We build robot welding cells and sell spot welding equipment to body and sheet-metal shops. We need a robot-carried spot welding gun unit with its transformer on board, to which customers add their own gun body and cylinder.

1. Volume is 150 a year. This is a mid-priced product: cost matters, but a stopped line costs the customer more.
2. It bolts to a wrist flange to ISO 9409-1-125-6-M10.
3. Supply is 480 V, 60 Hz, single phase. Rating is 65 kVA at 50% duty: 7,000 A, with at least 8 V open circuit.
4. The weld control has a 30 mA earth-fault relay and a 24 V inhibit input. Overheating or lost water must stop firing.
5. Cooling water is 4 bar, at most 30 °C, 4 litres a minute in each of two circuits, through 1/8 NPT fittings.
6. The gun body with cylinder weighs 20 kg. It must float 15 mm along the electrode stroke and return by itself in any attitude. Electrode force closes inside the gun body.
7. The gun body sits on a flat seat. Two M8 screws enter the seat's side, 25 mm apart; a third M8 sits 386 mm behind the second, 40 mm above the seat.
8. As the gun opens, the cylinder's rod pushes rearward with 1,000 N, to hold the float forward. It needs a fixed stop 4.5 mm above the seat, 61 mm ahead of the foremost screw.
9. The electrode line, level with that stop, lies at most 220 mm below the wrist face.
10. Shunts use M8 screws: one pole has four on a 22 mm square; the other has two pairs, 19 mm apart, on 100 mm centres. All lie at least 280 mm ahead of the wrist axis.
11. Limits without the gun body: 75 kg; 750 mm long, 270 mm wide, 500 mm high.
12. Robot moves reach 1.5 g, gravity included.
13. Greasing must need no dismantling.
14. A longer transformer is planned, its rear mounting 102 mm further back. The floating unit must fit both.

---

**What has to float, and where the transformer goes**

The first choice is what floats. If the whole unit floats under the wrist, about 80 kg moves with the gun body, and a spring that holds it at 1.5 g needs 80 × 14.7 = 1,180 N. The sheet would feel all of that. If only the gun body floats, the moving mass is 20 kg plus about 3.2 kg of slide, and the spring needs 23.2 × 14.7 = 341 N. So the transformer stays fixed and flexible shunts bridge the float.

The second choice is the stacking. Bolting the transformer straight under the wrist brings its weight close to the robot. But a 26 mm adapter, a 171 mm transformer and the slide below put the electrode line about 257 mm down, and the limit is 220. I therefore put the slide on top of the transformer, with the gun body passing between slide and wrist. The stop's axis then lies 191 mm below the wrist face. The price is that some 40 kg of transformer hangs with its axis 336 mm down, which loads the wrist in bending; the robot's permitted moment has still to be asked of the buyer.

**The hanger**

Two 12 mm plates of 6061 aluminium straddle the transformer and are welded to an 18 mm roof. With the gun body the load is 85 kg × 14.7 = 1,250 N. Sideways, the plates work as a portal, 237 mm high between the upper bolt row and the roof. Each sees 625 × 118 = 74 N m, or 24 MPa on the 128 × 12 section at the roof weld. Beside the far plate's window only 70 mm is left, and sees 26 MPa. Robot moves reverse these loads, so the weld's fatigue life must be worked out before release; if it is short, the plates must be thicker. A single plate on one side would be lighter, but the load's centre lies about 230 mm below the roof, so it would see 1,250 × 230 = 288 N m, or 94 MPa. That leaves next to no margin once welding has softened the 6061.

The plates are laser cut and the roof is milled, with shallow grooves that set the plates. The plates' bolt holes and all dowel holes are made after welding, in a jig. The hanger stands 128 mm apart inside, over a 127 mm case, so it drops on freely, and 0.5 mm shims take up the play. Eight M10 bolts and two dowels hold it.

The wrist screws sit in counterbores under a separate adapter. That goes on the robot first; the gun then hangs on four M12 bolts outside the plates.

**Core, turns and heat**

At 60 Hz the core sets the transformer's size. One secondary turn with 52 primary turns would give the voltage, but every volt per turn costs core section. Two secondary turns in series and 104 primary turns give the same 480/52 = 9.2 V with half the core section. A one-turn design would need a core 224 mm longer, and a unit about 860 mm long against the limit of 750; or twice the core's build, and a unit 537 mm high against 500. The centre leg is 48 × 224 mm, which gives 480/(4.44 × 60 × 104 × 0.01027) = 1.69 T, and 1.86 T on mains 10% high.

The primary is four flat coils of 26 turns, in 1 × 10 mm taped copper. Hot, its 72 m lose 0.5 × 135² × 0.167 = 1.5 kW. A single thick coil would bury much of that heat, so each flat coil lies against a water-cooled secondary turn, with 0.5 mm of laminate between. The turns are milled from 9 mm copper plate with an open channel, then closed by a 3 mm lid. They leave 249 mm² of copper and lose about 1.2 kW each. Four litres a minute carries the 3.9 kW away with a 14 K rise. I expect the coils to run near 110 °C, which needs a test.

Turns, lids and bridge are pinned together, the pads are added, and all are furnace brazed in one heat, then leak tested before the coils go on. The pack goes between two milled aluminium frames inside a painted steel shell, and is potted in epoxy. A potted winding can't be repaired, so a failed transformer is replaced whole. How long that stops a line has to be timed.

**Getting 7,000 A to the shunts**

The upper pole is a flat copper bar, 37 × 14 mm. The lower is a fork whose two prongs stand on the shunts' 100 mm centres. Each is one piece with its foot. Cast bronze would be the cheap way to such shapes, but it conducts several times worse. Milling the fork from solid starts from a block of about 16 kg, measured over its bosses, for a part of under 2 kg. I have both drop forged in chromium copper, with 3° draft, and machine only the contact faces, shunt lands, screw seats and holes. Dies are a lot of tooling for 150 a year; that is the weak point of this choice.

Water runs into the bar as far as its port, half way along. At 14 A/mm² and half duty the uncooled 78 mm rises 0.5 × J²ρL²/2k = 20 K. One circuit enters at the fork's foot, passes both turns and leaves under the bar. The other runs from prong to prong. O-rings seal the feet, and conical washers keep the foot screws tight through heat cycles.

**The float**

A size 20 profile rail hangs under the carriage and runs in two flanged blocks on the base, 238 mm apart. With the blocks fixed, their grease tubes never move. The nipples point out through a window in the far side plate.

The return could be an air cylinder, but that needs a valve and a hose for a 15 mm stroke. I use a coil spring of 12.8 N/mm, fitted 31 mm short of its free length: 397 N at home and 589 N at full stroke. One nut sets the preload between about 285 and 445 N, and it sits behind the near plate's edge where a spanner reaches it. A polyurethane bush stops the return, which brings ½(397 + 589) × 0.015 = 7.4 J if the carriage is let go. A bumper stops the forward end.

The cylinder's rod bears on a C45 steel button in a welded post of 38 × 10 mm. At 1,000 N and 46 mm up, the post's foot sees 73 MPa. It does so at every opening, so this weld needs a fatigue sum too, and a thicker post if that fails. The base is drilled and slotted for both transformer lengths.

**Earthing and protection**

Frame, core, slide base and hood are earthed. The secondary is earthed through 1 kΩ, so at most 9.2 mA strays through the robot, while a primary fault, with 277 V from phase to earth, drives 277 mA and trips the relay. Three normally closed thermal switches in series feed the inhibit input: 130 °C on each outer coil, 80 °C on the secondary. A flow switch is packed loose with the unit, for the return hose of the prongs' circuit. It is wired in series with the three and opens below 3 litres a minute. The leads have slack, so the rear hood comes off without being unwired.

**Assembly and service**

The order is: braze the secondary, lay in the coils, fit the core, close the case and pot it; wire and close the hood; build the slide on its base and bolt it on top; lower the hanger over it; bolt on fork and bar; fit the adapter last. Grease, preload and water are all reached from outside.

**Check against the brief**

- Wrist flange: six holes for M10 on a 125 mm circle and an 80 mm pilot, met.
- Rating: 9.2 V against 8, met; 65 kVA and 7,000 A at 50% duty to be tested for temperature.
- Relay: met by the sums above.
- Inhibit: switch response to lost water in the turns' circuit to be tested. The thermal switches would miss lost water in the prongs' circuit, because none sits on the fork; there the flow switch in the return stops the firing.
- Water: two circuits and 1/8 NPT ports, met; flow at 4 bar to be tested.
- Float: 15 mm, met. Even the lowest preload, 285 N, exceeds the 228 N moving weight in any attitude. The drag of seals, shunts and hoses is still to be tested.
- Holding at 1.5 g: met. Fitted 27 mm short, the spring would give 346 N at home, 5 N over the 341 it needs and less than a spring's tolerance. At 31 mm it has 56 N over, and the rod still leaves 1,000 − 589 = 411 N at the forward end. The nut must not be set below 341 N.
- Gun body screws 25 and 386 mm apart, the last 40 mm up; stop 4.5 mm above the flat seat and 61 mm ahead; shunts on a 22 mm square, and 19 mm apart on 100 mm centres: met as drawn. Behind a plain near plate the second edge screw could be reached only with the carriage pushed forward, where it pulls back with 589 N and can trap a hand. So the plate has an 18 mm notch that lets screw and key through at home. That leaves a strip of 13 mm beside the window and 101 mm of plate in all, which sees 625 × 39 = 24 N m sideways, or 10 MPa. A 5 mm fillet in front of the upright would keep a square-edged gun body from sitting down, so that weld is laid in a bevel and ground flush. The nearest shunt screws are 310 mm ahead of the wrist axis, against 280.
- Electrode line: 191 mm of 220, met.
- Size: 679 × 241 × 441 mm, within 750 × 270 × 500, met.
- Mass: 65 kg estimated against 75, to be weighed.
- Greasing: both nipples are reached through the far window, met.
- Longer transformer: met. The bolts fit, but with one slot in the base that transformer would have to do without its rear dowel. So the base has a second slot, 102 mm further back, and the sheet under it a hole.
- Price: not costed. Before release the whole unit has to be, and the forgings priced against milling.

The spring's wire reaches about 770 MPa at full stroke, and 830 MPa at the highest preload, so its fatigue life also has to be tested.

design.py (build123d, millimetres) builds the pieces and their assembly, and ends with product, the parts list, where each made piece names the folder of its shop programs. Its other words: bodies: what moves as one, the first standing still; joins: how the copies of a body hold; joints: a tree, each at 0 in the pose drawn; holds_by: the pair that keeps a setting, or hand, or load; stops: copies that meet at the end of a range; springs: their two ends; cables: drawn only; order: each copy with the way it comes from, and how far; show: about six seconds of the product at work; part_of: the larger machine; yearly: how many are made in a year; spec: the ratings, loads, sizes and flows of such a product; drives: what moves each axis; tools: tool points with their payload. Part 1 of 3:

FILE: design.py
"""Robot-carried spot welding transformer gun: adapter, hanger, transformer, equalizing slide and secondary conductors."""
import math

from build123d import *


# ---------------------------------------------------------------- threads and holes
PITCH = {4: 0.7, 5: 0.8, 6: 1.0, 8: 1.25, 10: 1.5, 12: 1.75}
CLEAR = {4: 4.5, 5: 5.5, 6: 6.6, 8: 9.0, 10: 11.0, 12: 13.5}
DRILL_POINT = 118
LEAD_IN = 0.5
PIPE_D, PIPE_PITCH, PIPE_DRILL, PIPE_DEPTH, PORT_DRILL = 10.2, 0.94, 9.0, 9, 11  # 1/8 NPT water port; its taper is drawn straight
RELIEF_D, RELIEF_L = 6.2, 2.5  # run-out of a turned M8 thread
WATER_D = 8  # water passages
PIN_FIT, REAM_STOP = 0.03, 0.5  # dowel holes are reamed so much under size where the m6 pin is pressed, and over size where it slides

# ---------------------------------------------------------------- transformer case, 127 x 171 section
CASE_W, CASE_H, CASE_R = 127, 171, 16
AXIS_Z = CASE_H / 2
FRONT_X, SHELL_X0, SHELL_X1, REAR_X = -149, -116, 138, 192
SHELL_T, SHELL_SINK = 1.2, 0.3  # the shell lies under the frames' faces, so that the side plates clamp on solid metal
SHELL_IN, SHELL_PLAY, SPIGOT_L = SHELL_SINK + SHELL_T, 0.2, 4  # the shell's seat on the frames
SHELL_SECTION, SEAM_GAP = (CASE_W - 2 * SHELL_SINK, CASE_H - 2 * SHELL_SINK, CASE_R - SHELL_SINK), 0.2
FRONT_L, REAR_L = SHELL_X0 + SPIGOT_L - FRONT_X, REAR_X - SHELL_X1 + SPIGOT_L
REAR_X0 = REAR_X - REAR_L
RIM_W, RIM_DEPTH, FACE_T, FACE_PLAY = 5, 4, 3, 0.15
OPENING_W, OPENING_H, OPENING_R = 76, 126, 10  # room for the end turns
PAD_ROOM_W, PAD_ROOM_H, PAD_ROOM_R, PAD_ROOM_STEP, PAD_ROOM_SIDE = 56, 144, 7, 64, 54
TERMINAL_ROOM_W, TERMINAL_ROOM_X = 92, 162
RESIN_X1 = 191  # level of the potting
MOUNT_X = (-125, 147)
SIDE_BOLT_Z, TOP_BOLT_Y = (45, 141), 37.5
MOUNT_THREAD, MOUNT_DRILL = 18.5, 21
LOCATOR_D, LOCATOR_L, PULL_DOWEL_L, LOCATOR_GRIP, LOCATOR_REAM, LOCATOR_Z = 8, 16, 20, 8, 8.5, 70  # each frame has a dowel on top and one in its far side
TIE_Y, TIE_THREAD, TIE_DRILL, TIE_L, TIE_GRIP = 52.5, 14, 16, 330, 12  # M6 tie rods
CORE_SCREWS, CORE_SCREW_L, CORE_SCREW_SINK = [(s * 52, t * 28) for s in (-1, 1) for t in (-1, 1)], 20, 36  # M6, set at 1 N m; they clamp and earth the core
EARTH_Y, EARTH_V, EARTH_L = -22, 71, 30  # M6 earth stud

# ---------------------------------------------------------------- core and windings
# 104 turns on 48 x 224 of core (stacking factor 0.955) give 1.69 T at 480 V 60 Hz, and 1.86 T on mains 10% high.
CORE_X0, CORE_L, CORE_BUILD, CORE_R, CORE_WINDOW_W, CORE_WINDOW_H = -91, 224, 24, 1.5, 70, 33  # the build is sold up to 0.8 over, and still clears shell and wrap
CORE_W, CORE_H, CORE_X1 = CORE_WINDOW_W + 2 * CORE_BUILD, CORE_WINDOW_H + 2 * CORE_BUILD, CORE_X0 + CORE_L
CORE_SEAT_W, CORE_SEAT_H, CORE_SEAT_T = 16, 72, CORE_X0 - FRONT_X - FRONT_L
BAND_W, BAND_T, BAND_X = 19, 0.5, (-50, 71)
WRAP_T, WRAP_OVER, FORMER_T, FORMER_PLAY = 0.4, 2, 0.5, 0.5  # wrap and former insulate the windings from the core
LEG_X0, LEG_L = CORE_X0 - WRAP_OVER, CORE_L + 2 * WRAP_OVER
COIL_TURNS, WIRE_T, WIRE_W, TAPE_T = 26, 1, 10, 0.05  # the wire is bought with two layers of polyimide tape on it
COIL_PITCH, COIL_W = WIRE_T + 2 * TAPE_T, WIRE_W + 2 * TAPE_T
COIL_IN, COIL_R, COIL_X1 = 26.4, 2.5, 147.5  # the coil's opening
COIL_X0, COIL_DEPTH = LEG_X0 - COIL_R, COIL_TURNS * COIL_PITCH
FORMER_H, FORMER_R = 2 * (COIL_IN - FORMER_PLAY), COIL_R - FORMER_PLAY
# A coil has no joint in it. Its two tails stand off from the turns, and are bared, lapped, brazed with tongs and taped again.
TAIL_GAP, LAP_V, LAP_L, LINK_W, LINK_T = 6, 17, 10, 8, 2
INNER_TAIL_X, OUTER_TAIL_X = COIL_X1 - TAIL_GAP, COIL_X1 + COIL_DEPTH + TAIL_GAP + WIRE_T
# Each coil lies on a water-cooled turn and passes 370 W to it through one barrier: it runs at about 110 C at full rating.
BARRIER_T, BARRIER_OVER, BARRIER_END_OVER, BARRIER_PLAY = 0.5, 1, 2, 0.1
STACK_PLAY = 0.25  # on each side of the two middle coils, which go in between the brazed turns; the resin fills it
TURN_T, LID_T, TURN_SET_IN, TURN_R, CHANNEL_W, CHANNEL_DEPTH = 9, 3, 1.5, 5.5, 9, 6.5
TURN_IN, TURN_W = COIL_IN + TURN_SET_IN, COIL_DEPTH - 2 * TURN_SET_IN
TURN_X0, TURN_X1 = COIL_X0 - TURN_SET_IN, COIL_X1 + TURN_SET_IN
TURN_END_V, TURN_JOG_X = 24, (-136, -120)  # toward its pad the turn widens, and its channel moves to the pad's middle
TURN_GAP = 2 * (COIL_W + BARRIER_T + STACK_PLAY) + BARRIER_T
TURN_Y, CHANNEL_Y = (TURN_GAP + TURN_T + LID_T) / 2, TURN_GAP / 2 + TURN_T - CHANNEL_DEPTH / 2
INNER_COIL_Y, OUTER_COIL_Y = (BARRIER_T + COIL_W) / 2, TURN_GAP / 2 + TURN_T + LID_T + BARRIER_T + COIL_W / 2
STACK_W = 2 * OUTER_COIL_Y + COIL_W
BRIDGE_X0, BRIDGE_W, BRIDGE_H, BRIDGE_R, BRIDGE_HOLE = -140, 13, 26, 3, 6.5
BRIDGE_X, BRAZE_GAP, BRAZE_LAND = BRIDGE_X0 + BRIDGE_W / 2, 0.05, 3
BRAZE_PIN_D, BRAZE_PIN_HOLE, BRIDGE_PIN_L, BRIDGE_PIN_V = 3, 3.2, 30, 8.5  # pins hold lids and bridge in the furnace
BRIDGE_PINS, LID_PINS = [(0, s * BRIDGE_PIN_V) for s in (-1, 1)], [(TURN_X0 - 6, 7), (TURN_X1 + TURN_W - 4, -20)]
TERMINAL_NECK_D, TERMINAL_NECK_L, TERMINAL_D, TERMINAL_THREAD, TERMINAL_DRILL = 8, 4, 12, 12.5, 15  # M6
TERMINAL_KNURL = (4.5, 8)  # keys the terminal in the resin
TAP_V, RESISTOR_D, RESISTOR_L = -4, 12, 42  # the secondary's earth
SWITCH_W, SWITCH_H, SWITCH_L, SWITCH_V, SWITCH_TAB, SWITCH_TAB_L = 10, 12, 14, 15, 3, 6

# ---------------------------------------------------------------- secondary pads and conductors
PAD_X, PAD_W, PAD_H, PAD_T, PAD_R, PAD_V, PAD_BOLT_V = -163, 50, 64, 21, 2, 35.5, 20
PAD_LIP, PAD_LIP_Z = 2, FRONT_X + RIM_DEPTH - PAD_X  # the lips lie on the back of the face plate
PAD_SLOT_DEPTH, PAD_CROSS_D, PAD_CROSS_Z, PAD_PLUG_L = 4, 7, 10, 16
PAD_INSERT_D, PAD_INSERT_PITCH, PAD_INSERT_L = 14, 1.5, 14  # 26 MPa of shear in the pad's soft copper
PAD_THREAD, PAD_DRILL = 17, 19.5  # the inserts' holes are blind and flat-bottomed, to keep the resin out
SEAL_BORE, SEAL_CORD, GROOVE_W, GROOVE_DEPTH = 12, 2, 2.7, 1.5
DRAFT, LAND_STOCK, FOOT_STOCK, ROOT_BLEND = 3, 2, 4, 3  # each conductor is one piece with its foot, parted in its middle plane; it is forged and has a forging's draft
FOOT_T, FOOT_R, FOOT_EDGE, FOOT_CBORE_D, FOOT_CBORE = 21, 5, 3, 15.5, 12
FOOT_X = PAD_X - FOOT_T
# The foot screws take 20 N m. The flat washer spreads their load on the copper, and the conical washer keeps it through heat cycles.
FOOT_WASHER, FOOT_SPRING = (8.4, 15, 1.6), (8.4, 13, 1.2)
BOSS_D, BOSS_BLEND, BOSS_EDGE, BOSS_SINK, ROOT_BOSS_H = 16, 3, 1, 0.5, 13
BAR_L, BAR_W, BAR_T, BAR_CORNER, BAR_EDGE, BAR_LAND_L, LAND_STEP = 156, 37, 14, 2, 1.5, 86, 0.5
BAR_HOLE_PITCH, BAR_HOLE_END = 22, 8
BAR_PORT_X, BAR_PORT_Y, BAR_BOSS_H, BAR_STEP = -78, -6, 5, 24  # the low boss lets a straight driver reach the lower foot screw
FORK_L, FORK_T, FORK_CORNER, FORK_EDGE, FORK_BLEND, NECK_W = 177, 17, 3, 2, 3.5, 35
PRONG_W, PRONG_Y, PRONG_PORT_X, PRONG_BOSS_H = 16, 50, -116, 8.5
CROSS_X0, CROSS_X1, CORNER_BOSS_H = -40, -8, 11
CROSS_X, FORK_HALF = -24.5, PRONG_Y + PRONG_W / 2
PRONG_STEP = 36  # the long passage starts at the tapping size
PRONG_HOLE_PITCH, PRONG_HOLE_END, PRONG_LAND_L = 19, 9, 50
INSERT_D, INSERT_PITCH, INSERT_L = 10, 1.25, 12
BAR_HOLES = [(-BAR_L + BAR_HOLE_END + i * BAR_HOLE_PITCH, s * BAR_HOLE_PITCH / 2) for i in (0, 1) for s in (-1, 1)]
PRONG_HOLES = [(-FORK_L + PRONG_HOLE_END + i * PRONG_HOLE_PITCH, s * PRONG_Y) for i in (0, 1) for s in (-1, 1)]
FORK_BOSSES = [(PRONG_PORT_X, PRONG_BOSS_H), (CROSS_X, CORNER_BOSS_H)]  # place and height, on both sides
PAD_BOLTS = [(0, -PAD_BOLT_V), (0, PAD_BOLT_V)]
BAR_PORT = ((BAR_PORT_X, BAR_PORT_Y, -BAR_T / 2 - BAR_BOSS_H), (0, 0, -1))
FITTING_THREAD, FITTING_BORE, CAP_SEAT, PLUG_L = 7, 6, 14, 7

# ---------------------------------------------------------------- terminal cover
GASKET_T, GASKET_W, GASKET_SEAT, GASKET_SQUEEZE = 4, 6, 2, 0.8
COVER_W, COVER_H, COVER_R, COVER_T, COVER_L = 125, 167, 16, 1.5, 46.8
COVER_X = REAR_X + GASKET_T - GASKET_SQUEEZE
END_X, END_T, END_RIM, END_SPIGOT, END_SINK, END_STEP = COVER_X + COVER_L, 6, 2, 3, 0.5, 5
BACK_X, PLATE_X = REAR_X + GASKET_SEAT, END_X + END_T
TERMINAL_L = BACK_X - TURN_X1 - TURN_W  # the secondary's terminal ends level with the rear frame
BOND_L, BOND_WASHER = 20, (6.4, 11, 0.7)  # the cover's own M6 earth stud, in its far wall
COVER_SCREWS = [(s * 45, t * 71) for s in (-1, 1) for t in (-1, 1)]
COVER_THREAD, COVER_DRILL = 11, 14
STANDOFF_L, STANDOFF_FLATS, STANDOFF_STEM, STANDOFF_THREAD = 45, 8, 8, 12  # they set the gasket's squeeze at 20%
RECEPTACLE_V, RECEPTACLE_D, RECEPTACLE_PITCH, RECEPTACLE_IN, PIN_D = -36, 52.4, 49.2, 25, 9
RECEPTACLE_FLANGE, RECEPTACLE_FLANGE_T, COUPLING_D, COUPLING_L = 63.5, 4, 57.2, 26  # MIL-DTL-5015 shell size 36, with its gasket
RECEPTACLE_SCREWS = [(s * RECEPTACLE_PITCH / 2, RECEPTACLE_V + t * RECEPTACLE_PITCH / 2) for s in (-1, 1) for t in (-1, 1)]
RECEPTACLE_PINS = [(-12, 7), (12, 7), (0, -14)]
SIGNAL_V, SIGNAL_D, SIGNAL_PITCH, SIGNAL_IN, SIGNAL_PIN = 30, 16, 1.5, 14, 2.5
RATING_L, RATING_H, RATING_T, RATING_V, RATING_EDGE, RIVET_D, RIVET_HOLE = 45, 46, 0.5, -41, 4, 2.5, 2.6
RIVETS = [(s * (RATING_L / 2 - RATING_EDGE), t * (RATING_H / 2 - RATING_EDGE)) for s in (-1, 1) for t in (-1, 1)]
EYE_T, EYE_REACH, EYE_RISE = 2, 24, 4.6  # ring lugs

# ---------------------------------------------------------------- equalizing slide
TRAVEL = 15
INSULATOR_T = 1.5
BASE_X0, BASE_X1, BASE_W, BASE_T, BASE_LAND_L, BASE_LAND_H = -173, 268, 105, 12, 23, 0.5
BASE_Z = CASE_H + INSULATOR_T
DECK_Z = BASE_Z + BASE_T
LONG_CASE = 102  # the spare holes suit the longer transformer
BASE_BOLTS = [(x, s * TOP_BOLT_Y) for x in (*MOUNT_X, MOUNT_X[1] + LONG_CASE) for s in (-1, 1)]
BASE_CBORE_D, BASE_CBORE, UNDER_CBORE_D, UNDER_CBORE = 27, 4, 10, 6
LOCATOR_SOCKET, LOCATOR_SLOT = 7.5, 3  # a hole and a slot under the base take the frames' dowels; a second slot suits the longer transformer
LEDGE_W, LEDGE_H, LEDGE_SET_BACK = 4, 2.5, 20  # blocks and rail are pushed against datum ledges on their far side
POST_X, POST_W, POST_H, POST_T, POST_R, POST_HOLE_H, BUTTON_H = -166, 38, 63, 10, 3, 23, 46
BUTTON_D, BUTTON_T, BUTTON_STEM_D, BUTTON_STEM_L, BUTTON_PRESS = 25, 4, 10, 9, 0.04
# size 20 profile rail guide with flanged blocks
RAIL_W, RAIL_H, RAIL_L, RAIL_PITCH, RAIL_END, RAIL_CBORE_D, RAIL_CBORE = 20, 18, 396, 60, 16, 9.5, 8.5
GUIDE_H, BLOCK_W, BLOCK_H, BLOCK_BODY_W, BLOCK_L, BLOCK_OVERALL, BLOCK_FLANGE = 30, 63, 26, 44, 52, 74, 10
BLOCK_X, BLOCK_PITCH_X, BLOCK_PITCH_Y, BLOCK_PORT_H = (-35, 203), 40, 53, 5.5
BLOCK_SHOULDER, BLOCK_SCALLOP, RAIL_LEAD_IN = 4, 12, 1
BLOCK_HOLES = [(s * BLOCK_PITCH_X / 2, t * BLOCK_PITCH_Y / 2) for s in (-1, 1) for t in (-1, 1)]
BLOCK_SCREWS = [(x + u, v) for x in BLOCK_X for u, v in BLOCK_HOLES]
CARRIAGE_X0, CARRIAGE_X1, CARRIAGE_T, CARRIAGE_W, TAIL_W = -118, 318, 12, 50, 32
TAIL_X, TAIL_BLEND = 126, 8.5  # where the carriage narrows
CARRIAGE_Z = DECK_Z + GUIDE_H
RAIL_HOLES = [(CARRIAGE_X0 + RAIL_END + i * RAIL_PITCH, 0) for i in range(7)]
EDGE_HOLES_X, EDGE_THREAD, EDGE_DRILL = (-109, -84), 12, 15
UPRIGHT_X, UPRIGHT_H, UPRIGHT_HOLE_H = 302, 52, 40
ROD_Y, ROD_H, ROD_D, ROD_HOLE = -42.5, 22, 13, 15
HOLDER_X0, HOLDER_SEAT_X, HOLDER_W, HOLDER_H, HOLDER_TAIL_H = -48, -26, 20, 34, 10
HOLDER_SCREWS, HOLDER_DOWELS = [(-37, ROD_Y), (43, ROD_Y)], [(-17, ROD_Y), (28, ROD_Y)]
HOLDER_THREAD, HOLDER_DRILL, SLIDE_DOWEL_D, SLIDE_DOWEL_L = 8, 10.5, 5, 16
# 12.8 N/mm: 397 N at home, where carriage and payload pull with 341 N at 1.5 g, and 589 N at the end; the nut sets 285 to 445 N.
# Its ends are closed and ground, and its coils stay apart at the end of the stroke with most preload.
SPRING_D, SPRING_WIRE, SPRING_COILS, SPRING_FREE, SPRING_FITTED = 22, 3.6, 21.5, 147, 116
SEAT_WASHER, PRELOAD_TRAVEL = (8.4, 23, 4), 4
CUSHION = (13.5, 24, 16)  # the home stop; a free return of 7.4 J squeezes it by 32%
LUG_X, LUG_L, LUG_Y0, LUG_Y1, LUG_H, LUG_ARM = 112, 12, -52, -12, 25, 40  # carriage lug
LUG_THREAD, LUG_DRILL, LUG_BLEND, LUG_CBORE_D, LUG_CBORE, LUG_REAM = 12, 15, 6.5, 9.5, 5.5, 9
LUG_HOLES = [(LUG_X + LUG_L / 2 - i * LUG_ARM / 4, (LUG_Y1 - CARRIAGE_W / 2) / 2) for i in range(5)]
LUG_SCREWS, LUG_DOWELS = LUG_HOLES[::2], LUG_HOLES[1::2]
BUMPER_D, BUMPER_L, BUMPER_STUD, BUMPER_Y, BUMPER_H = 15, 8, 10, -21, 14  # the forward stop, on an ear of the holder
HOLDER_X1, EAR_T, EAR_W, EAR_H = LUG_X - LUG_ARM - TRAVEL - BUMPER_L, 12, 17, 22
SPRING_X, ROD_X = HOLDER_SEAT_X + SPRING_FITTED, HOLDER_X0 - CUSHION[2]
ROD_FRONT, ROD_BODY, ROD_REAR = 15, SPRING_X - PRELOAD_TRAVEL - ROD_X, 47
MANIFOLD_X, MANIFOLD_L, MANIFOLD_W, MANIFOLD_H, NIPPLE_PITCH, MANIFOLD_PORT_H = -12, 52, 14, 30, 19, 21
MANIFOLD_Y = (BASE_W - MANIFOLD_W) / 2
MANIFOLD_SCREW_X, MANIFOLD_THREAD, MANIFOLD_DRILL = 18, 9, 12
MANIFOLD_SCREWS = [(MANIFOLD_X + s * MANIFOLD_SCREW_X, MANIFOLD_Y) for s in (-1, 1)]
GREASE_THREAD, NIPPLE_DRILL, GREASE_DRILL = 6.5, 12, 17
NIPPLE_H, NIPPLE_TURN = 10, -20  # the nipples point level through the far window, with room for the grease gun's coupler

# ---------------------------------------------------------------- hanger and adapter
SIDE_T, SIDE_X0, SIDE_X1, SIDE_Z0, SIDE_Z1, SIDE_CORNER, SIDE_BLEND = 12, -142, 166, 17, 156, 10, 19
WINDOW_Z0, WINDOW_Z1, WINDOW_R = 184.5, 244.5, 6
NOTCH_X, NOTCH_Z, NOTCH_R = 40, 305, 12
NEAR_WINDOW = (-62, 0)
KEY_NOTCH = 18  # in the near plate's front edge; an M8 screw and its key pass through to the second edge hole
FAR_WINDOW = (-53, 53)
SIDE_BOLTS = [(x, z) for x in MOUNT_X for z in SIDE_BOLT_Z]
SIDE_DOWELS = [(x, LOCATOR_Z) for x in MOUNT_X]
SHIM_T, SHIM_W, SHIM_OVER = 0.5, 18, 10  # the welded hanger goes over the transformer with 1 of play, which shims take up
HANGER_GAP = CASE_W + 2 * SHIM_T
SIDE_Y, SIDE_GROOVE_W, SIDE_GROOVE = (HANGER_GAP + SIDE_T) / 2, 12.4, 2  # grooves in the roof set the plates for welding
ROOF_L, ROOF_W, ROOF_T, ROOF_Z = 176, 241, 18, 378
ADAPTER_T, ADAPTER_EDGE = 26, 0.5
ADAPTER_Z = ROOF_Z + ROOF_T
FLANGE_Z = ADAPTER_Z + ADAPTER_T
FLANGE_PCD, PILOT_D, PILOT_H = 125, 79.96, 5  # ISO 9409-1-125-6-M10; the pilot enters the wrist's 80 H7 bore
FLANGE_CBORE_D, FLANGE_CBORE = 18, 11
FLANGE_BOLTS = [(FLANGE_PCD / 2 * math.cos(math.radians(a)), FLANGE_PCD / 2 * math.sin(math.radians(a))) for a in range(30, 360, 60)]
FLANGE_DOWELS = [(-FLANGE_PCD / 2, 0), (FLANGE_PCD / 2, 0)]
CORNER_X, CORNER_Y, CORNER_BOLT_L, DOWEL_D, DOWEL_L = 73, 105, 65, 10, 24
DOWEL_TIGHT, DOWEL_FREE = DOWEL_D - PIN_FIT, DOWEL_D + PIN_FIT  # pressed into the roof, sliding in the adapter
CORNER_BOLTS = [(s * CORNER_X, t * CORNER_Y) for s in (-1, 1) for t in (-1, 1)]
DOWELS = [(0, -CORNER_Y), (0, CORNER_Y)]

POST_WELD, UPRIGHT_WELD, HANGER_WELD, WELD_CROWN = 6, 5, 6, 3  # legs of the fillet welds, and the crown where one wraps round an edge

# ---------------------------------------------------------------- standard parts: head, height, key
CAP_HEAD = {4: (7, 4, 3), 5: (8.5, 5, 4), 6: (10, 6, 5), 8: (13, 8, 6)}
HEX_FLATS = {6: 10, 8: 13, 10: 16, 12: 18}
NUT_H, LOCK_NUT_H, HEX_HEAD_H = {6: 5.2, 8: 6.8, 12: 10.8}, {8: 9.2}, {10: 6.4, 12: 7.5}
WASHER = {5: (5.3, 10, 1), 6: (6.4, 12, 1.6), 10: (10.5, 20, 2), 12: (13, 24, 2.5)}
LOCK_WASHER = {6: (6.1, 11.8, 1.6), 10: (10.2, 18.1, 2.2), 12: (12.2, 21.1, 2.5)}

UP, DOWN, FRONT, REAR, NEAR, FAR = (0, 0, 1), (0, 0, -1), (-1, 0, 0), (1, 0, 0), (0, -1, 0), (0, 1, 0)
ON_BASE = (Align.CENTER, Align.CENTER, Align.MIN)
HANGING = (Align.CENTER, Align.CENTER, Align.MAX)


# ================================================================ features
def facing(point, normal):
    """The place on a face at that point, with its z out of the face."""
    return Plane(origin=point, z_dir=normal).location


def point_length(d):
    return d / 2 / math.tan(math.radians(DRILL_POINT / 2))


def tap_drill(d, pitch=None):
    return PIPE_DRILL if d == PIPE_D else round(d - (pitch or PITCH[d]) + 0.01, 1)


def ream_drill(d):
    return round(d - 0.3, 1)


class Drilled(BasePartObject):
    """A blind hole with the drill's point; opened = (diameter, depth) taps or reams its mouth."""

    def __init__(self, d, depth, opened=None, lead_in=0):
        mouth = [(opened[0] / 2, -lead_in), (opened[0] / 2, -opened[1]), (d / 2, -opened[1])] if opened else [(d / 2, 0)]
        corners = [(0, 0), *[(mouth[0][0] + lead_in, 0)] * bool(lead_in), *mouth, (d / 2, -depth), (0, -depth - point_length(d))]
        section = Face(Wire.make_polygon([(r, 0, z) for r, z in corners]))
        super().__init__(Solid.revolve(section, 360, Axis.Z), mode=Mode.SUBTRACT)


class Tapped(Drilled):
    """A blind tapped hole."""

    def __init__(self, d, thread_depth, drill_depth):
        super().__init__(tap_drill(d), drill_depth, (d, thread_depth))


class Reamed(Drilled):
    """A dowel hole with its lead-in."""

    def __init__(self, d, depth):
        super().__init__(ream_drill(d), depth + REAM_STOP, (d, depth), LEAD_IN)


class PortBoss(BasePartObject):
    """A forged boss of that height, with draft, a slight crown and, unless it is filleted afterwards, a blend at its root."""

    def __init__(self, height, blend=True):
        r, draft = BOSS_D / 2, math.tan(math.radians(DRAFT))
        root, rim = (r, 0), (r - height * draft, height - r * draft)
        skirt = [(r + BOSS_BLEND, -BOSS_BLEND), (r + BOSS_BLEND, 0), root] if blend else [(r + BOSS_BLEND * draft, -BOSS_BLEND)]
        section = Face(Wire.make_polygon([(u, 0, z) for u, z in [(0, -BOSS_BLEND), *skirt, rim, (0, height)]]))
        for (u, z), radius in [(root, BOSS_BLEND)] * blend + [(rim, BOSS_EDGE)]:
            section = section.fillet_2d(radius, [section.vertices().sort_by_distance((u, 0, z))[0]])
        super().__init__(Solid.revolve(section, 360, Axis.Z))


def outline(corners):
    """A sketch through corners (x, y) or (x, y, radius), listed anticlockwise."""
    with BuildSketch(mode=Mode.PRIVATE) as sketch:
        Polygon(*[c[:2] for c in corners], align=None)
        for x, y, radius in (c for c in corners if len(c) == 3):
            fillet(sketch.vertices().sort_by_distance((x, y, 0))[0], radius)
    return sketch.sketch


def rounded(inset=0.0, w=CASE_W, h=CASE_H, r=CASE_R):
    """The transformer's rounded section, made smaller all round by inset."""
    with BuildSketch(mode=Mode.PRIVATE) as sketch:
        RectangleRounded(w - 2 * inset, h - 2 * inset, r - inset)
    return sketch.sketch


def turned(profile):
    """A solid of revolution about z through (radius, z) corners."""
    with BuildPart(mode=Mode.PRIVATE) as body:
        with BuildSketch(Plane.XZ):
            Polygon(*profile, align=None)
        revolve(axis=Axis.Z)
    return body.part


def hexagon(flats, z0, z1):
    """A hexagon with chamfered corners, as on a nut."""
    corner, edge = flats / math.sqrt(3), flats * 0.06
    with BuildPart(mode=Mode.PRIVATE) as body:
        with BuildSketch(Plane.XY.offset(z0)):
            RegularPolygon(corner, 6)
        extrude(amount=z1 - z0)
        add(turned([(0, z0), (flats / 2 - 0.05, z0), (corner + 0.05, z0 + edge), (corner + 0.05, z1 - edge), (flats / 2 - 0.05, z1), (0, z1)]), mode=Mode.INTERSECT)
    return body.part


# ================================================================ adapter and hanger
def make_adapter():
    with BuildPart() as adapter:
        Box(ROOF_L, ROOF_W, ADAPTER_T, align=ON_BASE)
        chamfer(adapter.edges().group_by(Axis.Z)[-1], ADAPTER_EDGE)
        with Locations((0, 0, ADAPTER_T)):
            Cylinder(PILOT_D / 2, PILOT_H, align=ON_BASE)
        chamfer(adapter.edges().sort_by(Axis.Z)[-1], ADAPTER_EDGE)
        with Locations(*[facing((x, y, 0), DOWN) for x, y in FLANGE_BOLTS]):
            CounterBoreHole(CLEAR[10] / 2, FLANGE_CBORE_D / 2, FLANGE_CBORE)
        with Locations(*CORNER_BOLTS):
            Hole(CLEAR[12] / 2)
        with Locations(*[facing((x, y, 0), DOWN) for x, y in DOWELS]):
            CounterSinkHole(DOWEL_FREE / 2, DOWEL_FREE / 2 + LEAD_IN, counter_sink_angle=90)
        with Locations(*[(x, y, ADAPTER_T) for x, y in FLANGE_DOWELS]):
            CounterSinkHole(DOWEL_D / 2, DOWEL_D / 2 + LEAD_IN, counter_sink_angle=90)
    return adapter.part


def make_roof():
    with BuildPart() as roof:
        Box(ROOF_L, ROOF_W, ROOF_T, align=ON_BASE)
        with Locations((0, -SIDE_Y), (0, SIDE_Y)):
            Box(ROOF_L, SIDE_GROOVE_W, SIDE_GROOVE, align=ON_BASE, mode=Mode.SUBTRACT)
        with Locations(*CORNER_BOLTS):
            Hole(CLEAR[12] / 2)
        with Locations(*[(x, y, ROOF_T) for x, y in DOWELS]):
            CounterSinkHole(DOWEL_TIGHT / 2, DOWEL_TIGHT / 2 + LEAD_IN, counter_sink_angle=90)
    return roof.part


def side_plate(window):
    neck, top = ROOF_L / 2, ROOF_Z + SIDE_GROOVE
    with BuildPart() as plate:
        with BuildSketch():
            add(outline([(SIDE_X0, SIDE_Z0, SIDE_CORNER), (SIDE_X1, SIDE_Z0, SIDE_CORNER), (SIDE_X1, SIDE_Z1, SIDE_CORNER), (neck, SIDE_Z1, SIDE_BLEND),
                         (neck, NOTCH_Z), (NOTCH_X, NOTCH_Z, NOTCH_R), (NOTCH_X, top), (-neck, top), (-neck, SIDE_Z1, SIDE_BLEND), (SIDE_X0, SIDE_Z1, SIDE_CORNER)]))
            with Locations((sum(window) / 2, (WINDOW_Z0 + WINDOW_Z1) / 2)):
                RectangleRounded(window[1] - window[0], WINDOW_Z1 - WINDOW_Z0, WINDOW_R, mode=Mode.SUBTRACT)
        extrude(amount=SIDE_T)
        with Locations(*SIDE_BOLTS):
            Hole(CLEAR[10] / 2)
    return plate.part


def make_near_side_plate():
    key_z = CARRIAGE_Z + CARRIAGE_T / 2
    with BuildPart() as plate:
        add(side_plate(NEAR_WINDOW))
        with BuildSketch():
            SlotCenterPoint((-(ROOF_L + KEY_NOTCH) / 2, key_z), (EDGE_HOLES_X[1], key_z), KEY_NOTCH)
        extrude(amount=SIDE_T, mode=Mode.SUBTRACT)
    return plate.part


def make_far_side_plate():
    with BuildPart() as plate:
        add(side_plate(FAR_WINDOW))
        with Locations(*[facing((x, z, 0), DOWN) for x, z in SIDE_DOWELS]):
            Reamed(LOCATOR_D + PIN_FIT, SIDE_T + 1)
    return plate.part


def make_shim():
    low, high = SIDE_BOLT_Z
    with BuildPart() as shim:
        with BuildSketch():
            with Locations((0, (low + high) / 2)):
                RectangleRounded(SHIM_W, high - low + 2 * SHIM_OVER, 2)
            with Locations((0, low), (0, LOCATOR_Z), (0, high)):
                Circle(CLEAR[10] / 2, mode=Mode.SUBTRACT)
        extrude(amount=SHIM_T)
    return shim.part


# ================================================================ transformer case (z along the case, y up)
def mounting_holes(z):
    """Mouth and normal of a frame's six M10 holes: two in each side, two on top."""
    sides = [((s * CASE_W / 2, h - AXIS_Z, z), (s, 0, 0)) for s in (-1, 1) for h in SIDE_BOLT_Z]
    return sides + [((s * TOP_BOLT_Y, CASE_H / 2, z), (0, 1, 0)) for s in (-1, 1)]


def locating_holes(z):
    """Mouth and normal of a frame's two dowel holes: on top, and in the far side."""
    return [((0, CASE_H / 2, z), (0, 1, 0)), ((CASE_W / 2, LOCATOR_Z - AXIS_Z, z), (1, 0, 0))]


def front_opening():
    """Room for the end turns and the two pads."""
    w, h = OPENING_W / 2, PAD_ROOM_H / 2
    quarter = [(w, PAD_ROOM_SIDE, OPENING_R), (PAD_ROOM_W / 2, PAD_ROOM_STEP), (PAD_ROOM_W / 2, h, PAD_ROOM_R)]
    half = [(u, -v, *r) for u, v, *r in quarter[::-1]] + quarter
    return outline(half + [(-u, v, *r) for u, v, *r in half[::-1]])


def make_front_frame():
    with BuildPart() as frame:
        extrude(rounded(), FRONT_L - SPIGOT_L)
        extrude(rounded(SHELL_IN + SHELL_PLAY), FRONT_L)
        chamfer(frame.edges().group_by(Axis.Z)[-1], LEAD_IN)
        extrude(front_opening(), FRONT_L, mode=Mode.SUBTRACT)
        extrude(rounded(RIM_W), RIM_DEPTH, mode=Mode.SUBTRACT)
        with Locations(*[facing(*mouth) for mouth in mounting_holes(MOUNT_X[0] - FRONT_X)]):
            Tapped(10, MOUNT_THREAD, MOUNT_DRILL)
        with Locations(*[facing(*mouth) for mouth in locating_holes(MOUNT_X[0] - FRONT_X)]):
            Reamed(LOCATOR_D - PIN_FIT, LOCATOR_REAM)
        with Locations((-TIE_Y, 0, FRONT_L), (TIE_Y, 0, FRONT_L)):
            Tapped(6, TIE_THREAD, TIE_DRILL)
    return frame.part


def make_face_plate():
    """Sets the two pads in the front frame, and dams the resin."""
    with BuildPart() as plate:
        with BuildSketch():
            add(rounded(RIM_W + FACE_PLAY))
            with Locations((0, -PAD_V), (0, PAD_V)):
                add(rounded(-FACE_PLAY, PAD_W, PAD_H, PAD_R), mode=Mode.SUBTRACT)
        extrude(amount=FACE_T)
    return plate.part


def make_core_seat():
    """Stands on a tie rod between front frame and core."""
    with BuildPart() as seat:
        Box(CORE_SEAT_W, CORE_SEAT_H, CORE_SEAT_T, align=ON_BASE)
        Hole(CLEAR[6] / 2)
    return seat.part


def make_rear_frame():
    back = REAR_L + GASKET_SEAT
    with BuildPart() as frame:
        extrude(rounded(SHELL_IN + SHELL_PLAY), SPIGOT_L)
        chamfer(frame.edges().group_by(Axis.Z)[0], LEAD_IN)
        with BuildSketch(Plane.XY.offset(SPIGOT_L)):
            add(rounded())
        extrude(amount=REAR_L - SPIGOT_L)
        extrude(rounded(GASKET_W), back)
        with BuildSketch():
            RectangleRounded(OPENING_W, OPENING_H, OPENING_R)
        extrude(amount=back, mode=Mode.SUBTRACT)
        with BuildSketch(Plane.XY.offset(TERMINAL_ROOM_X - REAR_X0)):
            RectangleRounded(TERMINAL_ROOM_W, OPENING_H, OPENING_R)
        extrude(amount=back, mode=Mode.SUBTRACT)
        with Locations(*[facing(*mouth) for mouth in mounting_holes(MOUNT_X[1] - REAR_X0)]):
            Tapped(10, MOUNT_THREAD, MOUNT_DRILL)
        with Locations(*[facing(*mouth) for mouth in locating_holes(MOUNT_X[1] - REAR_X0)]):
            Reamed(LOCATOR_D - PIN_FIT, LOCATOR_REAM)
        with Locations((-TIE_Y, 0), (TIE_Y, 0)):
            Hole(CLEAR[6] / 2)
        with Locations(*[(u, v, back) for u, v in CORE_SCREWS]):
            Hole(6 / 2)
            Drilled(CLEAR[6], CORE_SCREW_SINK)
        with Locations(*[(u, v, back) for u, v in COVER_SCREWS]):
            Tapped(5, COVER_THREAD, COVER_DRILL)
        with Locations((EARTH_Y, EARTH_V, back), (TURN_Y, -EARTH_V, back)):
            Tapped(6, TIE_THREAD, TIE_DRILL)
    return frame.part


def wrapper(w, h, r, t, length):
    """A sheet wrapped round a rounded section, with its seam underneath; the weld that closes the seam is not drawn."""
    with BuildPart() as sheet:
        with BuildSketch():
            add(rounded(0, w, h, r))
            add(rounded(t, w, h, r), mode=Mode.SUBTRACT)
            with Locations((0, -h / 2)):
                Rectangle(SEAM_GAP, 4 * t, mode=Mode.SUBTRACT)
        extrude(amount=length)
    return sheet.part


def make_shell():
    return wrapper(*SHELL_SECTION, SHELL_T, SHELL_X1 - SHELL_X0)


def make_cover():
    with BuildPart() as cover:
        add(wrapper(COVER_W, COVER_H, COVER_R, COVER_T, COVER_L))
        with Locations(*[facing((-COVER_W / 2, RATING_V + v, COVER_L / 2 + u), (-1, 0, 0)) for u, v in RIVETS]):
            Hole(RIVET_HOLE / 2, COVER_T)
        with Locations(facing((COVER_W / 2, 0, COVER_L / 2), (1, 0, 0))):
            Hole(CLEAR[6] / 2, COVER_T)
    return cover.part


def make_gasket():
    with BuildPart() as gasket:
        with BuildSketch():
            add(rounded())
            add(rounded(GASKET_W), mode=Mode.SUBTRACT)
        extrude(amount=GASKET_T)
    return gasket.part


def make_end_plate():
    with BuildPart() as plate:
        extrude(rounded(COVER_T + SHELL_PLAY, COVER_W, COVER_H, COVER_R), -END_SPIGOT)
        chamfer(plate.edges().group_by(Axis.Z)[0], LEAD_IN)
        extrude(rounded(END_SINK), END_RIM)
        extrude(rounded(END_STEP), END_T)
        with Locations(*COVER_SCREWS):
            Hole(CLEAR[5] / 2)
        with Locations((0, RECEPTACLE_V)):
            Hole(RECEPTACLE_D / 2 + SHELL_PLAY)
        with Locations(*RECEPTACLE_SCREWS):
            Hole(4 / 2)
        with Locations((0, SIGNAL_V)):
            Hole(SIGNAL_D / 2)
    return plate.part


def make_rating_plate():
    with BuildPart() as plate:
        with BuildSketch():
            RectangleRounded(RATING_L, RATING_H, 2)
            with Locations(*RIVETS):
                Circle(RIVET_HOLE / 2, mode=Mode.SUBTRACT)
        extrude(amount=RATING_T)
    return plate.part


# ================================================================ windings, flat (x along the case, y up)
def coil_section():
    """The wire, wound outward and anticlockwise from its inner tail; the tape between its turns is not drawn."""
    long, short, tail = COIL_X1 - COIL_X0 - 2 * COIL_R, 2 * (COIL_IN - COIL_R), COIL_IN - COIL_R - LAP_V + LAP_L / 2
    path = []
    for turn in range(COIL_TURNS):
        r, first, last = COIL_R + WIRE_T / 2 + turn * COIL_PITCH, turn == 0, turn == COIL_TURNS - 1
        path += [(tail if first else short, r), (long - TAIL_GAP * first, r), (short, r), (long + COIL_PITCH + TAIL_GAP * last, r)]
    edges, ends = [], []
    for side in (-WIRE_T / 2, WIRE_T / 2):
        here, way = Vector(INNER_TAIL_X + WIRE_T / 2 + side, LAP_V - LAP_L / 2), Vector(0, 1)
        ends.append(here)
        for feed, r in path + [(tail, None)]:
            edges.append(Edge.make_line(here, here + way * feed))
            here, left = here + way * feed, Vector(-way.Y, way.X)
            if r:
                edges.append(Edge.make_tangent_arc(here, way, here + (way + left) * (r + side)))
                here, way = here + (way + left) * (r + side), left
        ends.append(here)
    return Face(Wire([*edges, Edge.make_line(ends[0], ends[2]), Edge.make_line(ends[1], ends[3])]))


def make_primary_coil():
    with BuildPart() as coil:
        extrude(coil_section(), COIL_W / 2, both=True)
    return coil.part


def winding_ring(inside, outside, ends):
    """The ring that a coil's turns fill, grown into its opening, outward at the legs, and outward at the ends."""
    with BuildSketch(mode=Mode.PRIVATE) as ring:
        with Locations(((COIL_X0 + COIL_X1) / 2, 0)):
            RectangleRounded(COIL_X1 - COIL_X0 + 2 * (COIL_DEPTH + ends), 2 * (COIL_IN + COIL_DEPTH + outside), COIL_R + COIL_DEPTH + outside)
        x0, x1, h, r = COIL_X0 + inside, COIL_X1 + COIL_PITCH - TAPE_T - ends, COIL_IN - inside, COIL_R - inside
        add(outline([(x0, -h, r), (x1, -h, r), (x1, h, r), (x0, h, r)]), mode=Mode.SUBTRACT)
    return ring.sketch


def make_barrier():
    """It stands proud of coil and turn on all sides."""
    with BuildPart() as barrier:
        extrude(winding_ring(FORMER_PLAY - BARRIER_PLAY, BARRIER_OVER, BARRIER_END_OVER), BARRIER_T / 2, both=True)
    return barrier.part


def make_coil_former():
    """Lines the windings' opening round the core's centre leg; the lower wrap covers its seam."""
    return wrapper(LEG_L + 2 * FORMER_R, FORMER_H, FORMER_R, FORMER_T, STACK_W)


def leg_wrap(hollow=True):
    """Tape round one leg of the windings and the former's wall, where they pass through a core window; z runs along the case."""
    low, high = FORMER_H / 2 - FORMER_T, COIL_IN + COIL_DEPTH + BARRIER_OVER
    with BuildPart(mode=Mode.PRIVATE) as wrap:
        with BuildSketch():
            with Locations((0, (low + high) / 2)):
                RectangleRounded(STACK_W + 2 * WRAP_T, high - low + 2 * WRAP_T, WRAP_T)
                if hollow:
                    Rectangle(STACK_W, high - low, mode=Mode.SUBTRACT)
        extrude(amount=LEG_L)
    return wrap.part


def make_leg_wrap():
    return leg_wrap()


def link(span):
    """Joins the tails of two coils that lie so far apart; one tail comes from above and one from below."""
    with BuildPart() as strap:
        with BuildSketch():
            SlotCenterPoint((0, 0), (-span / 2, LAP_V), LINK_W)
        extrude(amount=LINK_T)
    return strap.part


def make_inner_link():
    return link(OUTER_COIL_Y - INNER_COIL_Y)


def make_outer_link():
    return link(2 * INNER_COIL_Y)


def terminal_blank():
    neck, body = TERMINAL_NECK_D / 2, TERMINAL_D / 2
    return turned([(0, 0), (neck, 0), (neck, TERMINAL_NECK_L), (body, TERMINAL_NECK_L), (body, TERMINAL_L), (0, TERMINAL_L)])


def make_terminal():
    """Brazed on a winding by its neck, and tapped for an M6 screw."""
    with BuildPart() as terminal:
        add(terminal_blank())
        with Locations((0, 0, TERMINAL_L)):
            Tapped(6, TERMINAL_THREAD, TERMINAL_DRILL)
    return terminal.part


def turn_outline():
    """One secondary turn: from its pad along the upper leg, round the core and up to the bridge."""
    start, out, big, nose = PAD_X + PAD_T - PAD_SLOT_DEPTH, TURN_IN + TURN_W, COIL_R + TURN_SET_IN + TURN_W, BRIDGE_H / 2
    return outline([(start, out), (start, TURN_END_V), (TURN_JOG_X[0], TURN_END_V), (TURN_JOG_X[1], TURN_IN, TURN_R), (TURN_X1, TURN_IN, TURN_R),
                    (TURN_X1, -TURN_IN, TURN_R), (TURN_X0, -TURN_IN, TURN_R), (TURN_X0, nose, BRIDGE_R), (BRIDGE_X0, nose, BRIDGE_R), (BRIDGE_X0, -nose, BRIDGE_R),
                    (TURN_X0 - TURN_W, -nose, TURN_R), (TURN_X0 - TURN_W, -out, big), (TURN_X1 + TURN_W, -out, big), (TURN_X1 + TURN_W, out, big)])


def turn_channel():
    """The water channel in the middle of a turn, open toward its pad."""
    front, rear, v = TURN_X0 - TURN_W / 2, TURN_X1 + TURN_W / 2, TURN_IN + TURN_W / 2
    with BuildSketch(mode=Mode.PRIVATE) as sketch:
        with BuildLine():
            FilletPolyline((PAD_X + PAD_T - PAD_SLOT_DEPTH - CHANNEL_W / 2, PAD_V), (TURN_JOG_X[0], PAD_V), (TURN_JOG_X[1], v), (rear, v), (rear, -v),
                           (front, -v), (front, 0), (BRIDGE_X0 + BRAZE_LAND + CHANNEL_W / 2, 0), radius=COIL_R + COIL_DEPTH / 2)
            offset(amount=CHANNEL_W / 2)
        make_face()
    return sketch.sketch


def make_secondary_turn():
    with BuildPart() as turn:
        extrude(turn_outline(), TURN_T, dir=UP)
        chamfer(turn.edges().group_by(Axis.Z)[0], LEAD_IN)
        with BuildSketch(Plane.XY.offset(TURN_T)):
            add(turn_channel())
        extrude(amount=CHANNEL_DEPTH, dir=DOWN, mode=Mode.SUBTRACT)
        with Locations((BRIDGE_X, 0)):
            Hole(BRIDGE_HOLE / 2)
        with Locations(*LID_PINS, *[(BRIDGE_X + u, v) for u, v in BRIDGE_PINS]):
            Hole(BRAZE_PIN_HOLE / 2)
    return turn.part


def make_turn_lid():
    with BuildPart() as lid:
        extrude(turn_outline(), LID_T, dir=UP)
        with Locations(*LID_PINS):
            Hole(BRAZE_PIN_HOLE / 2)
    return lid.part


def make_bridge():
    """Carries current and water from one turn to the other."""
    with BuildPart() as bridge:
        with BuildSketch():
            RectangleRounded(BRIDGE_W, BRIDGE_H, BRIDGE_R)
        extrude(amount=TURN_GAP)
        Hole(BRIDGE_HOLE / 2)
        with Locations(*BRIDGE_PINS):
            Hole(BRAZE_PIN_HOLE / 2)
    return bridge.part


def pad_blank():
    with BuildPart(mode=Mode.PRIVATE) as pad:
        with BuildSketch():
            RectangleRounded(PAD_W, PAD_H, PAD_R)
        extrude(amount=PAD_LIP_Z)
        with BuildSketch(Plane.XY.offset(PAD_LIP_Z)):
            RectangleRounded(PAD_W, PAD_H + 2 * PAD_LIP, PAD_R)
        extrude(amount=PAD_T - PAD_LIP_Z)
    return pad.part

def make_pad():
    """Secondary pad; z = 0 is its contact face. A plugged cross hole leads the water from the turn to the face's middle."""
    with BuildPart() as pad:
        add(pad_blank())
        with Locations((-TURN_Y, 0, PAD_T)):
            Box(TURN_T + LID_T + 2 * BRAZE_GAP, PAD_H + 2 * PAD_LIP, PAD_SLOT_DEPTH, align=HANGING, mode=Mode.SUBTRACT)
        with BuildSketch():
            Circle(SEAL_BORE / 2 + GROOVE_W)
            Circle(SEAL_BORE / 2, mode=Mode.SUBTRACT)
        extrude(amount=GROOVE_DEPTH, mode=Mode.SUBTRACT)
        with Locations(facing((0, 0, 0), DOWN)):
            Drilled(WATER_D, PAD_CROSS_Z)
        with Locations((-CHANNEL_Y, 0, PAD_T)):
            Drilled(WATER_D, PAD_T - PAD_CROSS_Z)
        with Locations(facing((PAD_W / 2, 0, PAD_CROSS_Z), (1, 0, 0))):
            Drilled(PAD_CROSS_D + 2 * BRAZE_GAP, PAD_W / 2 + CHANNEL_Y)
        with Locations(*[facing((u, v, 0), DOWN) for u, v in PAD_BOLTS]):
            CounterBoreHole(tap_drill(PAD_INSERT_D, PAD_INSERT_PITCH) / 2, PAD_INSERT_D / 2, PAD_THREAD, PAD_DRILL)
    return pad.part


def make_pad_plug():
    with BuildPart() as plug:
        Cylinder(PAD_CROSS_D / 2, PAD_PLUG_L, align=HANGING)
    return plug.part


def make_core_half():
    with BuildPart() as core:
        with BuildSketch():
            RectangleRounded(CORE_W, CORE_H, CORE_R + CORE_BUILD)
            RectangleRounded(CORE_W - 2 * CORE_BUILD, CORE_H - 2 * CORE_BUILD, CORE_R, mode=Mode.SUBTRACT)
            split(bisect_by=Plane.YZ)
        extrude(amount=CORE_L)
    return core.part


def make_core_band():
    with BuildPart() as band:
        with BuildSketch():
            add(rounded(-BAND_T, CORE_W, 2 * CORE_H, CORE_R + CORE_BUILD))
            add(rounded(0, CORE_W, 2 * CORE_H, CORE_R + CORE_BUILD), mode=Mode.SUBTRACT)
        extrude(amount=BAND_W)
    return band.part


def make_thermal_switch():
    with BuildPart() as switch:
        Box(SWITCH_W, SWITCH_H, SWITCH_L, align=ON_BASE)
        with Locations((0, -SWITCH_TAB, SWITCH_L), (0, SWITCH_TAB, SWITCH_L)):
            Box(4.8, 0.8, SWITCH_TAB_L, align=ON_BASE)
    return switch.part


def make_potting():
    """The epoxy that fills the case; its origin lies on the case's axis, under the flange. The gaps inside the wraps are left empty."""
    with BuildPart() as resin:
        for x0, x1, shape in ((FRONT_X + RIM_DEPTH, FRONT_X + FRONT_L, front_opening()), (FRONT_X + FRONT_L, REAR_X0, rounded(SHELL_IN)),
                              (REAR_X0, TERMINAL_ROOM_X, rounded(0, OPENING_W, OPENING_H, OPENING_R)),
                              (TERMINAL_ROOM_X, RESIN_X1, rounded(0, TERMINAL_ROOM_W, OPENING_H, OPENING_R))):
            with BuildSketch(Plane.YZ.offset(x0)):
                add(shape)
            extrude(amount=x1 - x0)
        with BuildPart(mode=Mode.PRIVATE) as coil:
            with BuildSketch():
                add([winding_ring(TAPE_T, 0, 0), coil_section()])
            extrude(amount=COIL_W / 2, both=True)
        with BuildPart(mode=Mode.PRIVATE) as turn:
            extrude(turn_outline(), TURN_T + LID_T, dir=UP)
        with BuildPart(mode=Mode.PRIVATE) as bridge:
            extrude(rounded(0, BRIDGE_W, BRIDGE_H, BRIDGE_R), TURN_GAP)
        embedded = [(CORE_PLACES, make_core_half()), (BAND_PLACES, make_core_band()), (CORE_SEAT_PLACES, make_core_seat()), (TIE_PLACES, make_stud(6, TIE_L)),
                    (CORE_SCREW_PLACES, make_stud(6, CORE_SCREW_L)), (WRAP_PLACES, leg_wrap(hollow=False)), ([FORMER_PLACE], make_coil_former()),
                    (BARRIER_PLACES, make_barrier()), (COIL_PLACES, coil.part), (TURN_PLACES, turn.part), ([BRIDGE_PLACE], bridge.part), (PAD_PLACES, pad_blank()),
                    (INNER_LINK_PLACES, make_inner_link()), ([OUTER_LINK_PLACE], make_outer_link()), (TERMINAL_PLACES, terminal_blank()),
                    (SWITCH_PLACES, make_thermal_switch())]
        for places, piece in embedded:
            add([Pos(0, 0, -AXIS_Z) * place * piece for place in places], mode=Mode.SUBTRACT)
    return resin.part


# ================================================================ conductors (the origin lies in the parting plane, at the front of the foot)
def drafted_slab(plan, thickness, edge):
    """The upper half of a slab of that plan, with draft from the parting and a rounded edge."""
    with BuildPart(mode=Mode.PRIVATE) as slab:
        extrude(plan, thickness / 2, dir=UP, taper=DRAFT)
        fillet(slab.edges().group_by(Axis.Z)[-1], edge)
    return slab.part


def conductor_forging(plan, thickness, edge, lands):
    """An arm that blends into its foot, with machining stock on the contact face and on the lands for the shunts."""
    back = FOOT_T + FOOT_STOCK
    with BuildPart(mode=Mode.PRIVATE) as forging:
        add(drafted_slab(outline([(0, -PAD_W / 2, FOOT_R), (back, -PAD_W / 2, FOOT_R), (back, PAD_W / 2, FOOT_R), (0, PAD_W / 2, FOOT_R)]), PAD_H, FOOT_EDGE))
        add(drafted_slab(plan, thickness, edge))
        root = forging.edges().filter_by_position(Axis.X, -0.1, 1).filter_by_position(Axis.Z, 0.1, thickness)
        fillet(root.filter_by_position(Axis.Y, FOOT_R + 1 - PAD_W / 2, PAD_W / 2 - FOOT_R - 1), ROOT_BLEND)
        mirror(about=Plane.XY)
        for land in lands:
            extrude(land, thickness / 2 + LAND_STOCK, dir=UP, taper=DRAFT)
    return forging.part


def machined(forging, thickness, land_end, holes):
    """The forging with its contact face, shunt lands, insert holes and screw seats."""
    with BuildPart(mode=Mode.PRIVATE) as conductor:
        add(forging)
        split(bisect_by=Plane.YZ.offset(FOOT_T), keep=Keep.BOTTOM)
        with Locations((land_end, 0, thickness / 2 - LAND_STEP)):
            Box(FORK_L, 3 * FORK_HALF, thickness, align=(Align.MAX, Align.CENTER, Align.MIN), mode=Mode.SUBTRACT)
        with Locations(*holes):
            Hole(INSERT_D / 2)
        with Locations(*[facing((0, u, v), FRONT) for u, v in PAD_BOLTS]):
            CounterBoreHole(CLEAR[8] / 2, FOOT_CBORE_D / 2, FOOT_CBORE, FOOT_T + 1)
    return conductor.part


def tip_outline(tip, length, y, width, corner):
    return outline([(tip, y - width / 2, corner), (tip + length, y - width / 2), (tip + length, y + width / 2), (tip, y + width / 2, corner)])


def upper_bar_forging():
    with BuildPart() as forging:
        add(conductor_forging(tip_outline(-BAR_L, BAR_L + FOOT_T / 2, 0, BAR_W, BAR_CORNER), BAR_T, BAR_EDGE, [tip_outline(-BAR_L, BAR_LAND_L - 1, 0, BAR_W, BAR_CORNER)]))
        with Locations(facing((BAR_PORT_X, BAR_PORT_Y, -BAR_T / 2), DOWN)):
            PortBoss(BAR_BOSS_H)
    return forging.part


def bar_passage():
    """Mouth, normal and depth of the passage from the contact face to the port."""
    way = Vector(FOOT_T - BAR_PORT_X, -BAR_PORT_Y)
    return tuple(Vector(FOOT_T, 0) + way.normalized()), tuple(way.normalized()), round(way.length) + 2


def make_upper_bar():
    mouth, normal, depth = bar_passage()
    with BuildPart() as bar:
        add(machined(upper_bar_forging(), BAR_T, BAR_LAND_L - BAR_L, BAR_HOLES))
        with Locations(facing(mouth, normal)):
            Drilled(PIPE_DRILL, BAR_STEP)
            Drilled(WATER_D, depth)
        with Locations(facing(*BAR_PORT)):
            Drilled(PIPE_DRILL, BAR_BOSS_H + BAR_T / 2, (PIPE_D, PIPE_DEPTH))
    return bar.part


def fork_outline():
    half = [(CROSS_X0, PRONG_Y - PRONG_W / 2, FORK_BLEND), (-FORK_L, PRONG_Y - PRONG_W / 2, FORK_CORNER), (-FORK_L, FORK_HALF, FORK_CORNER),
            (CROSS_X1, FORK_HALF, FORK_CORNER), (CROSS_X1, NECK_W / 2, FORK_BLEND), (FOOT_T / 2, NECK_W / 2, FORK_CORNER)]
    return outline([(x, -y, r) for x, y, r in half] + half[::-1])


def fork_forging():
    lands = [tip_outline(-FORK_L, PRONG_LAND_L - 1, s * PRONG_Y, PRONG_W, FORK_CORNER) for s in (-1, 1)]
    with BuildPart(mode=Mode.PRIVATE) as bosses:
        for x, height in FORK_BOSSES:
            with Locations(*[facing((x, s * (FORK_HALF - BOSS_SINK), 0), (0, s, 0)) for s in (-1, 1)]):
                PortBoss(height + BOSS_SINK)
        Box(2 * FORK_L, 3 * FORK_HALF, FORK_T, mode=Mode.INTERSECT)
    with BuildPart() as forging:
        add([conductor_forging(fork_outline(), FORK_T, FORK_EDGE, lands), bosses.part])
        with Locations(facing((FOOT_T / 2, -PAD_W / 2, 0), NEAR)):
            PortBoss(ROOT_BOSS_H, blend=False)
        fillet(forging.edges(Select.NEW), BOSS_BLEND)
    return forging.part


def fork_ports():
    """Mouth, its normal, depth of the passage and depth of the tapping drill: the three fittings' ports, then the four plugged ones."""
    corner, root = FORK_HALF + CORNER_BOSS_H, PAD_W / 2 + ROOT_BOSS_H
    return ([((FOOT_T / 2, -root, 0), NEAR, 0, root + WATER_D / 2)]
            + [((PRONG_PORT_X, s * (FORK_HALF + PRONG_BOSS_H), 0), (0, s, 0), 0, PRONG_BOSS_H + PRONG_W / 2) for s in (-1, 1)]
            + [((CROSS_X, s * corner, 0), (0, s, 0), corner + 2, PORT_DRILL) for s in (-1, 1)]
            + [((CROSS_X1, s * PRONG_Y, 0), REAR, CROSS_X1 - PRONG_PORT_X + 2, PRONG_STEP) for s in (-1, 1)])


def make_fork():
    with BuildPart() as fork:
        add(machined(fork_forging(), FORK_T, PRONG_LAND_L - FORK_L, PRONG_HOLES))
        with Locations(facing((FOOT_T, 0, 0), REAR)):
            Drilled(WATER_D, FOOT_T / 2)
        for mouth, normal, passage, port in fork_ports():
            with Locations(facing(mouth, normal)):
                Drilled(PIPE_DRILL, port, (PIPE_D, PIPE_DEPTH))
                if passage:
                    Drilled(WATER_D, passage)
    return fork.part


# ================================================================ equalizing slide
def make_base_insulator():
    """Keeps the steel base off the aluminium frames and the paint; the base stays earthed through its bolts."""
    with BuildPart() as sheet:
        with BuildSketch():
            with Locations(((FRONT_X + BASE_X1) / 2, 0)):
                Rectangle(BASE_X1 - FRONT_X, BASE_W + 2)
            with Locations(*BASE_BOLTS, *[(x, 0) for x in (*MOUNT_X, MOUNT_X[1] + LONG_CASE)]):
                Circle(CLEAR[10] / 2, mode=Mode.SUBTRACT)
        extrude(amount=INSULATOR_T)
    return sheet.part


def locator_sockets():
    with BuildSketch(mode=Mode.PRIVATE) as sockets:
        with Locations((MOUNT_X[0], 0)):
            Circle((LOCATOR_D + PIN_FIT) / 2)
        with Locations((MOUNT_X[1], 0), (MOUNT_X[1] + LONG_CASE, 0)):
            SlotCenterToCenter(LOCATOR_SLOT, LOCATOR_D + PIN_FIT)
    return sockets.sketch
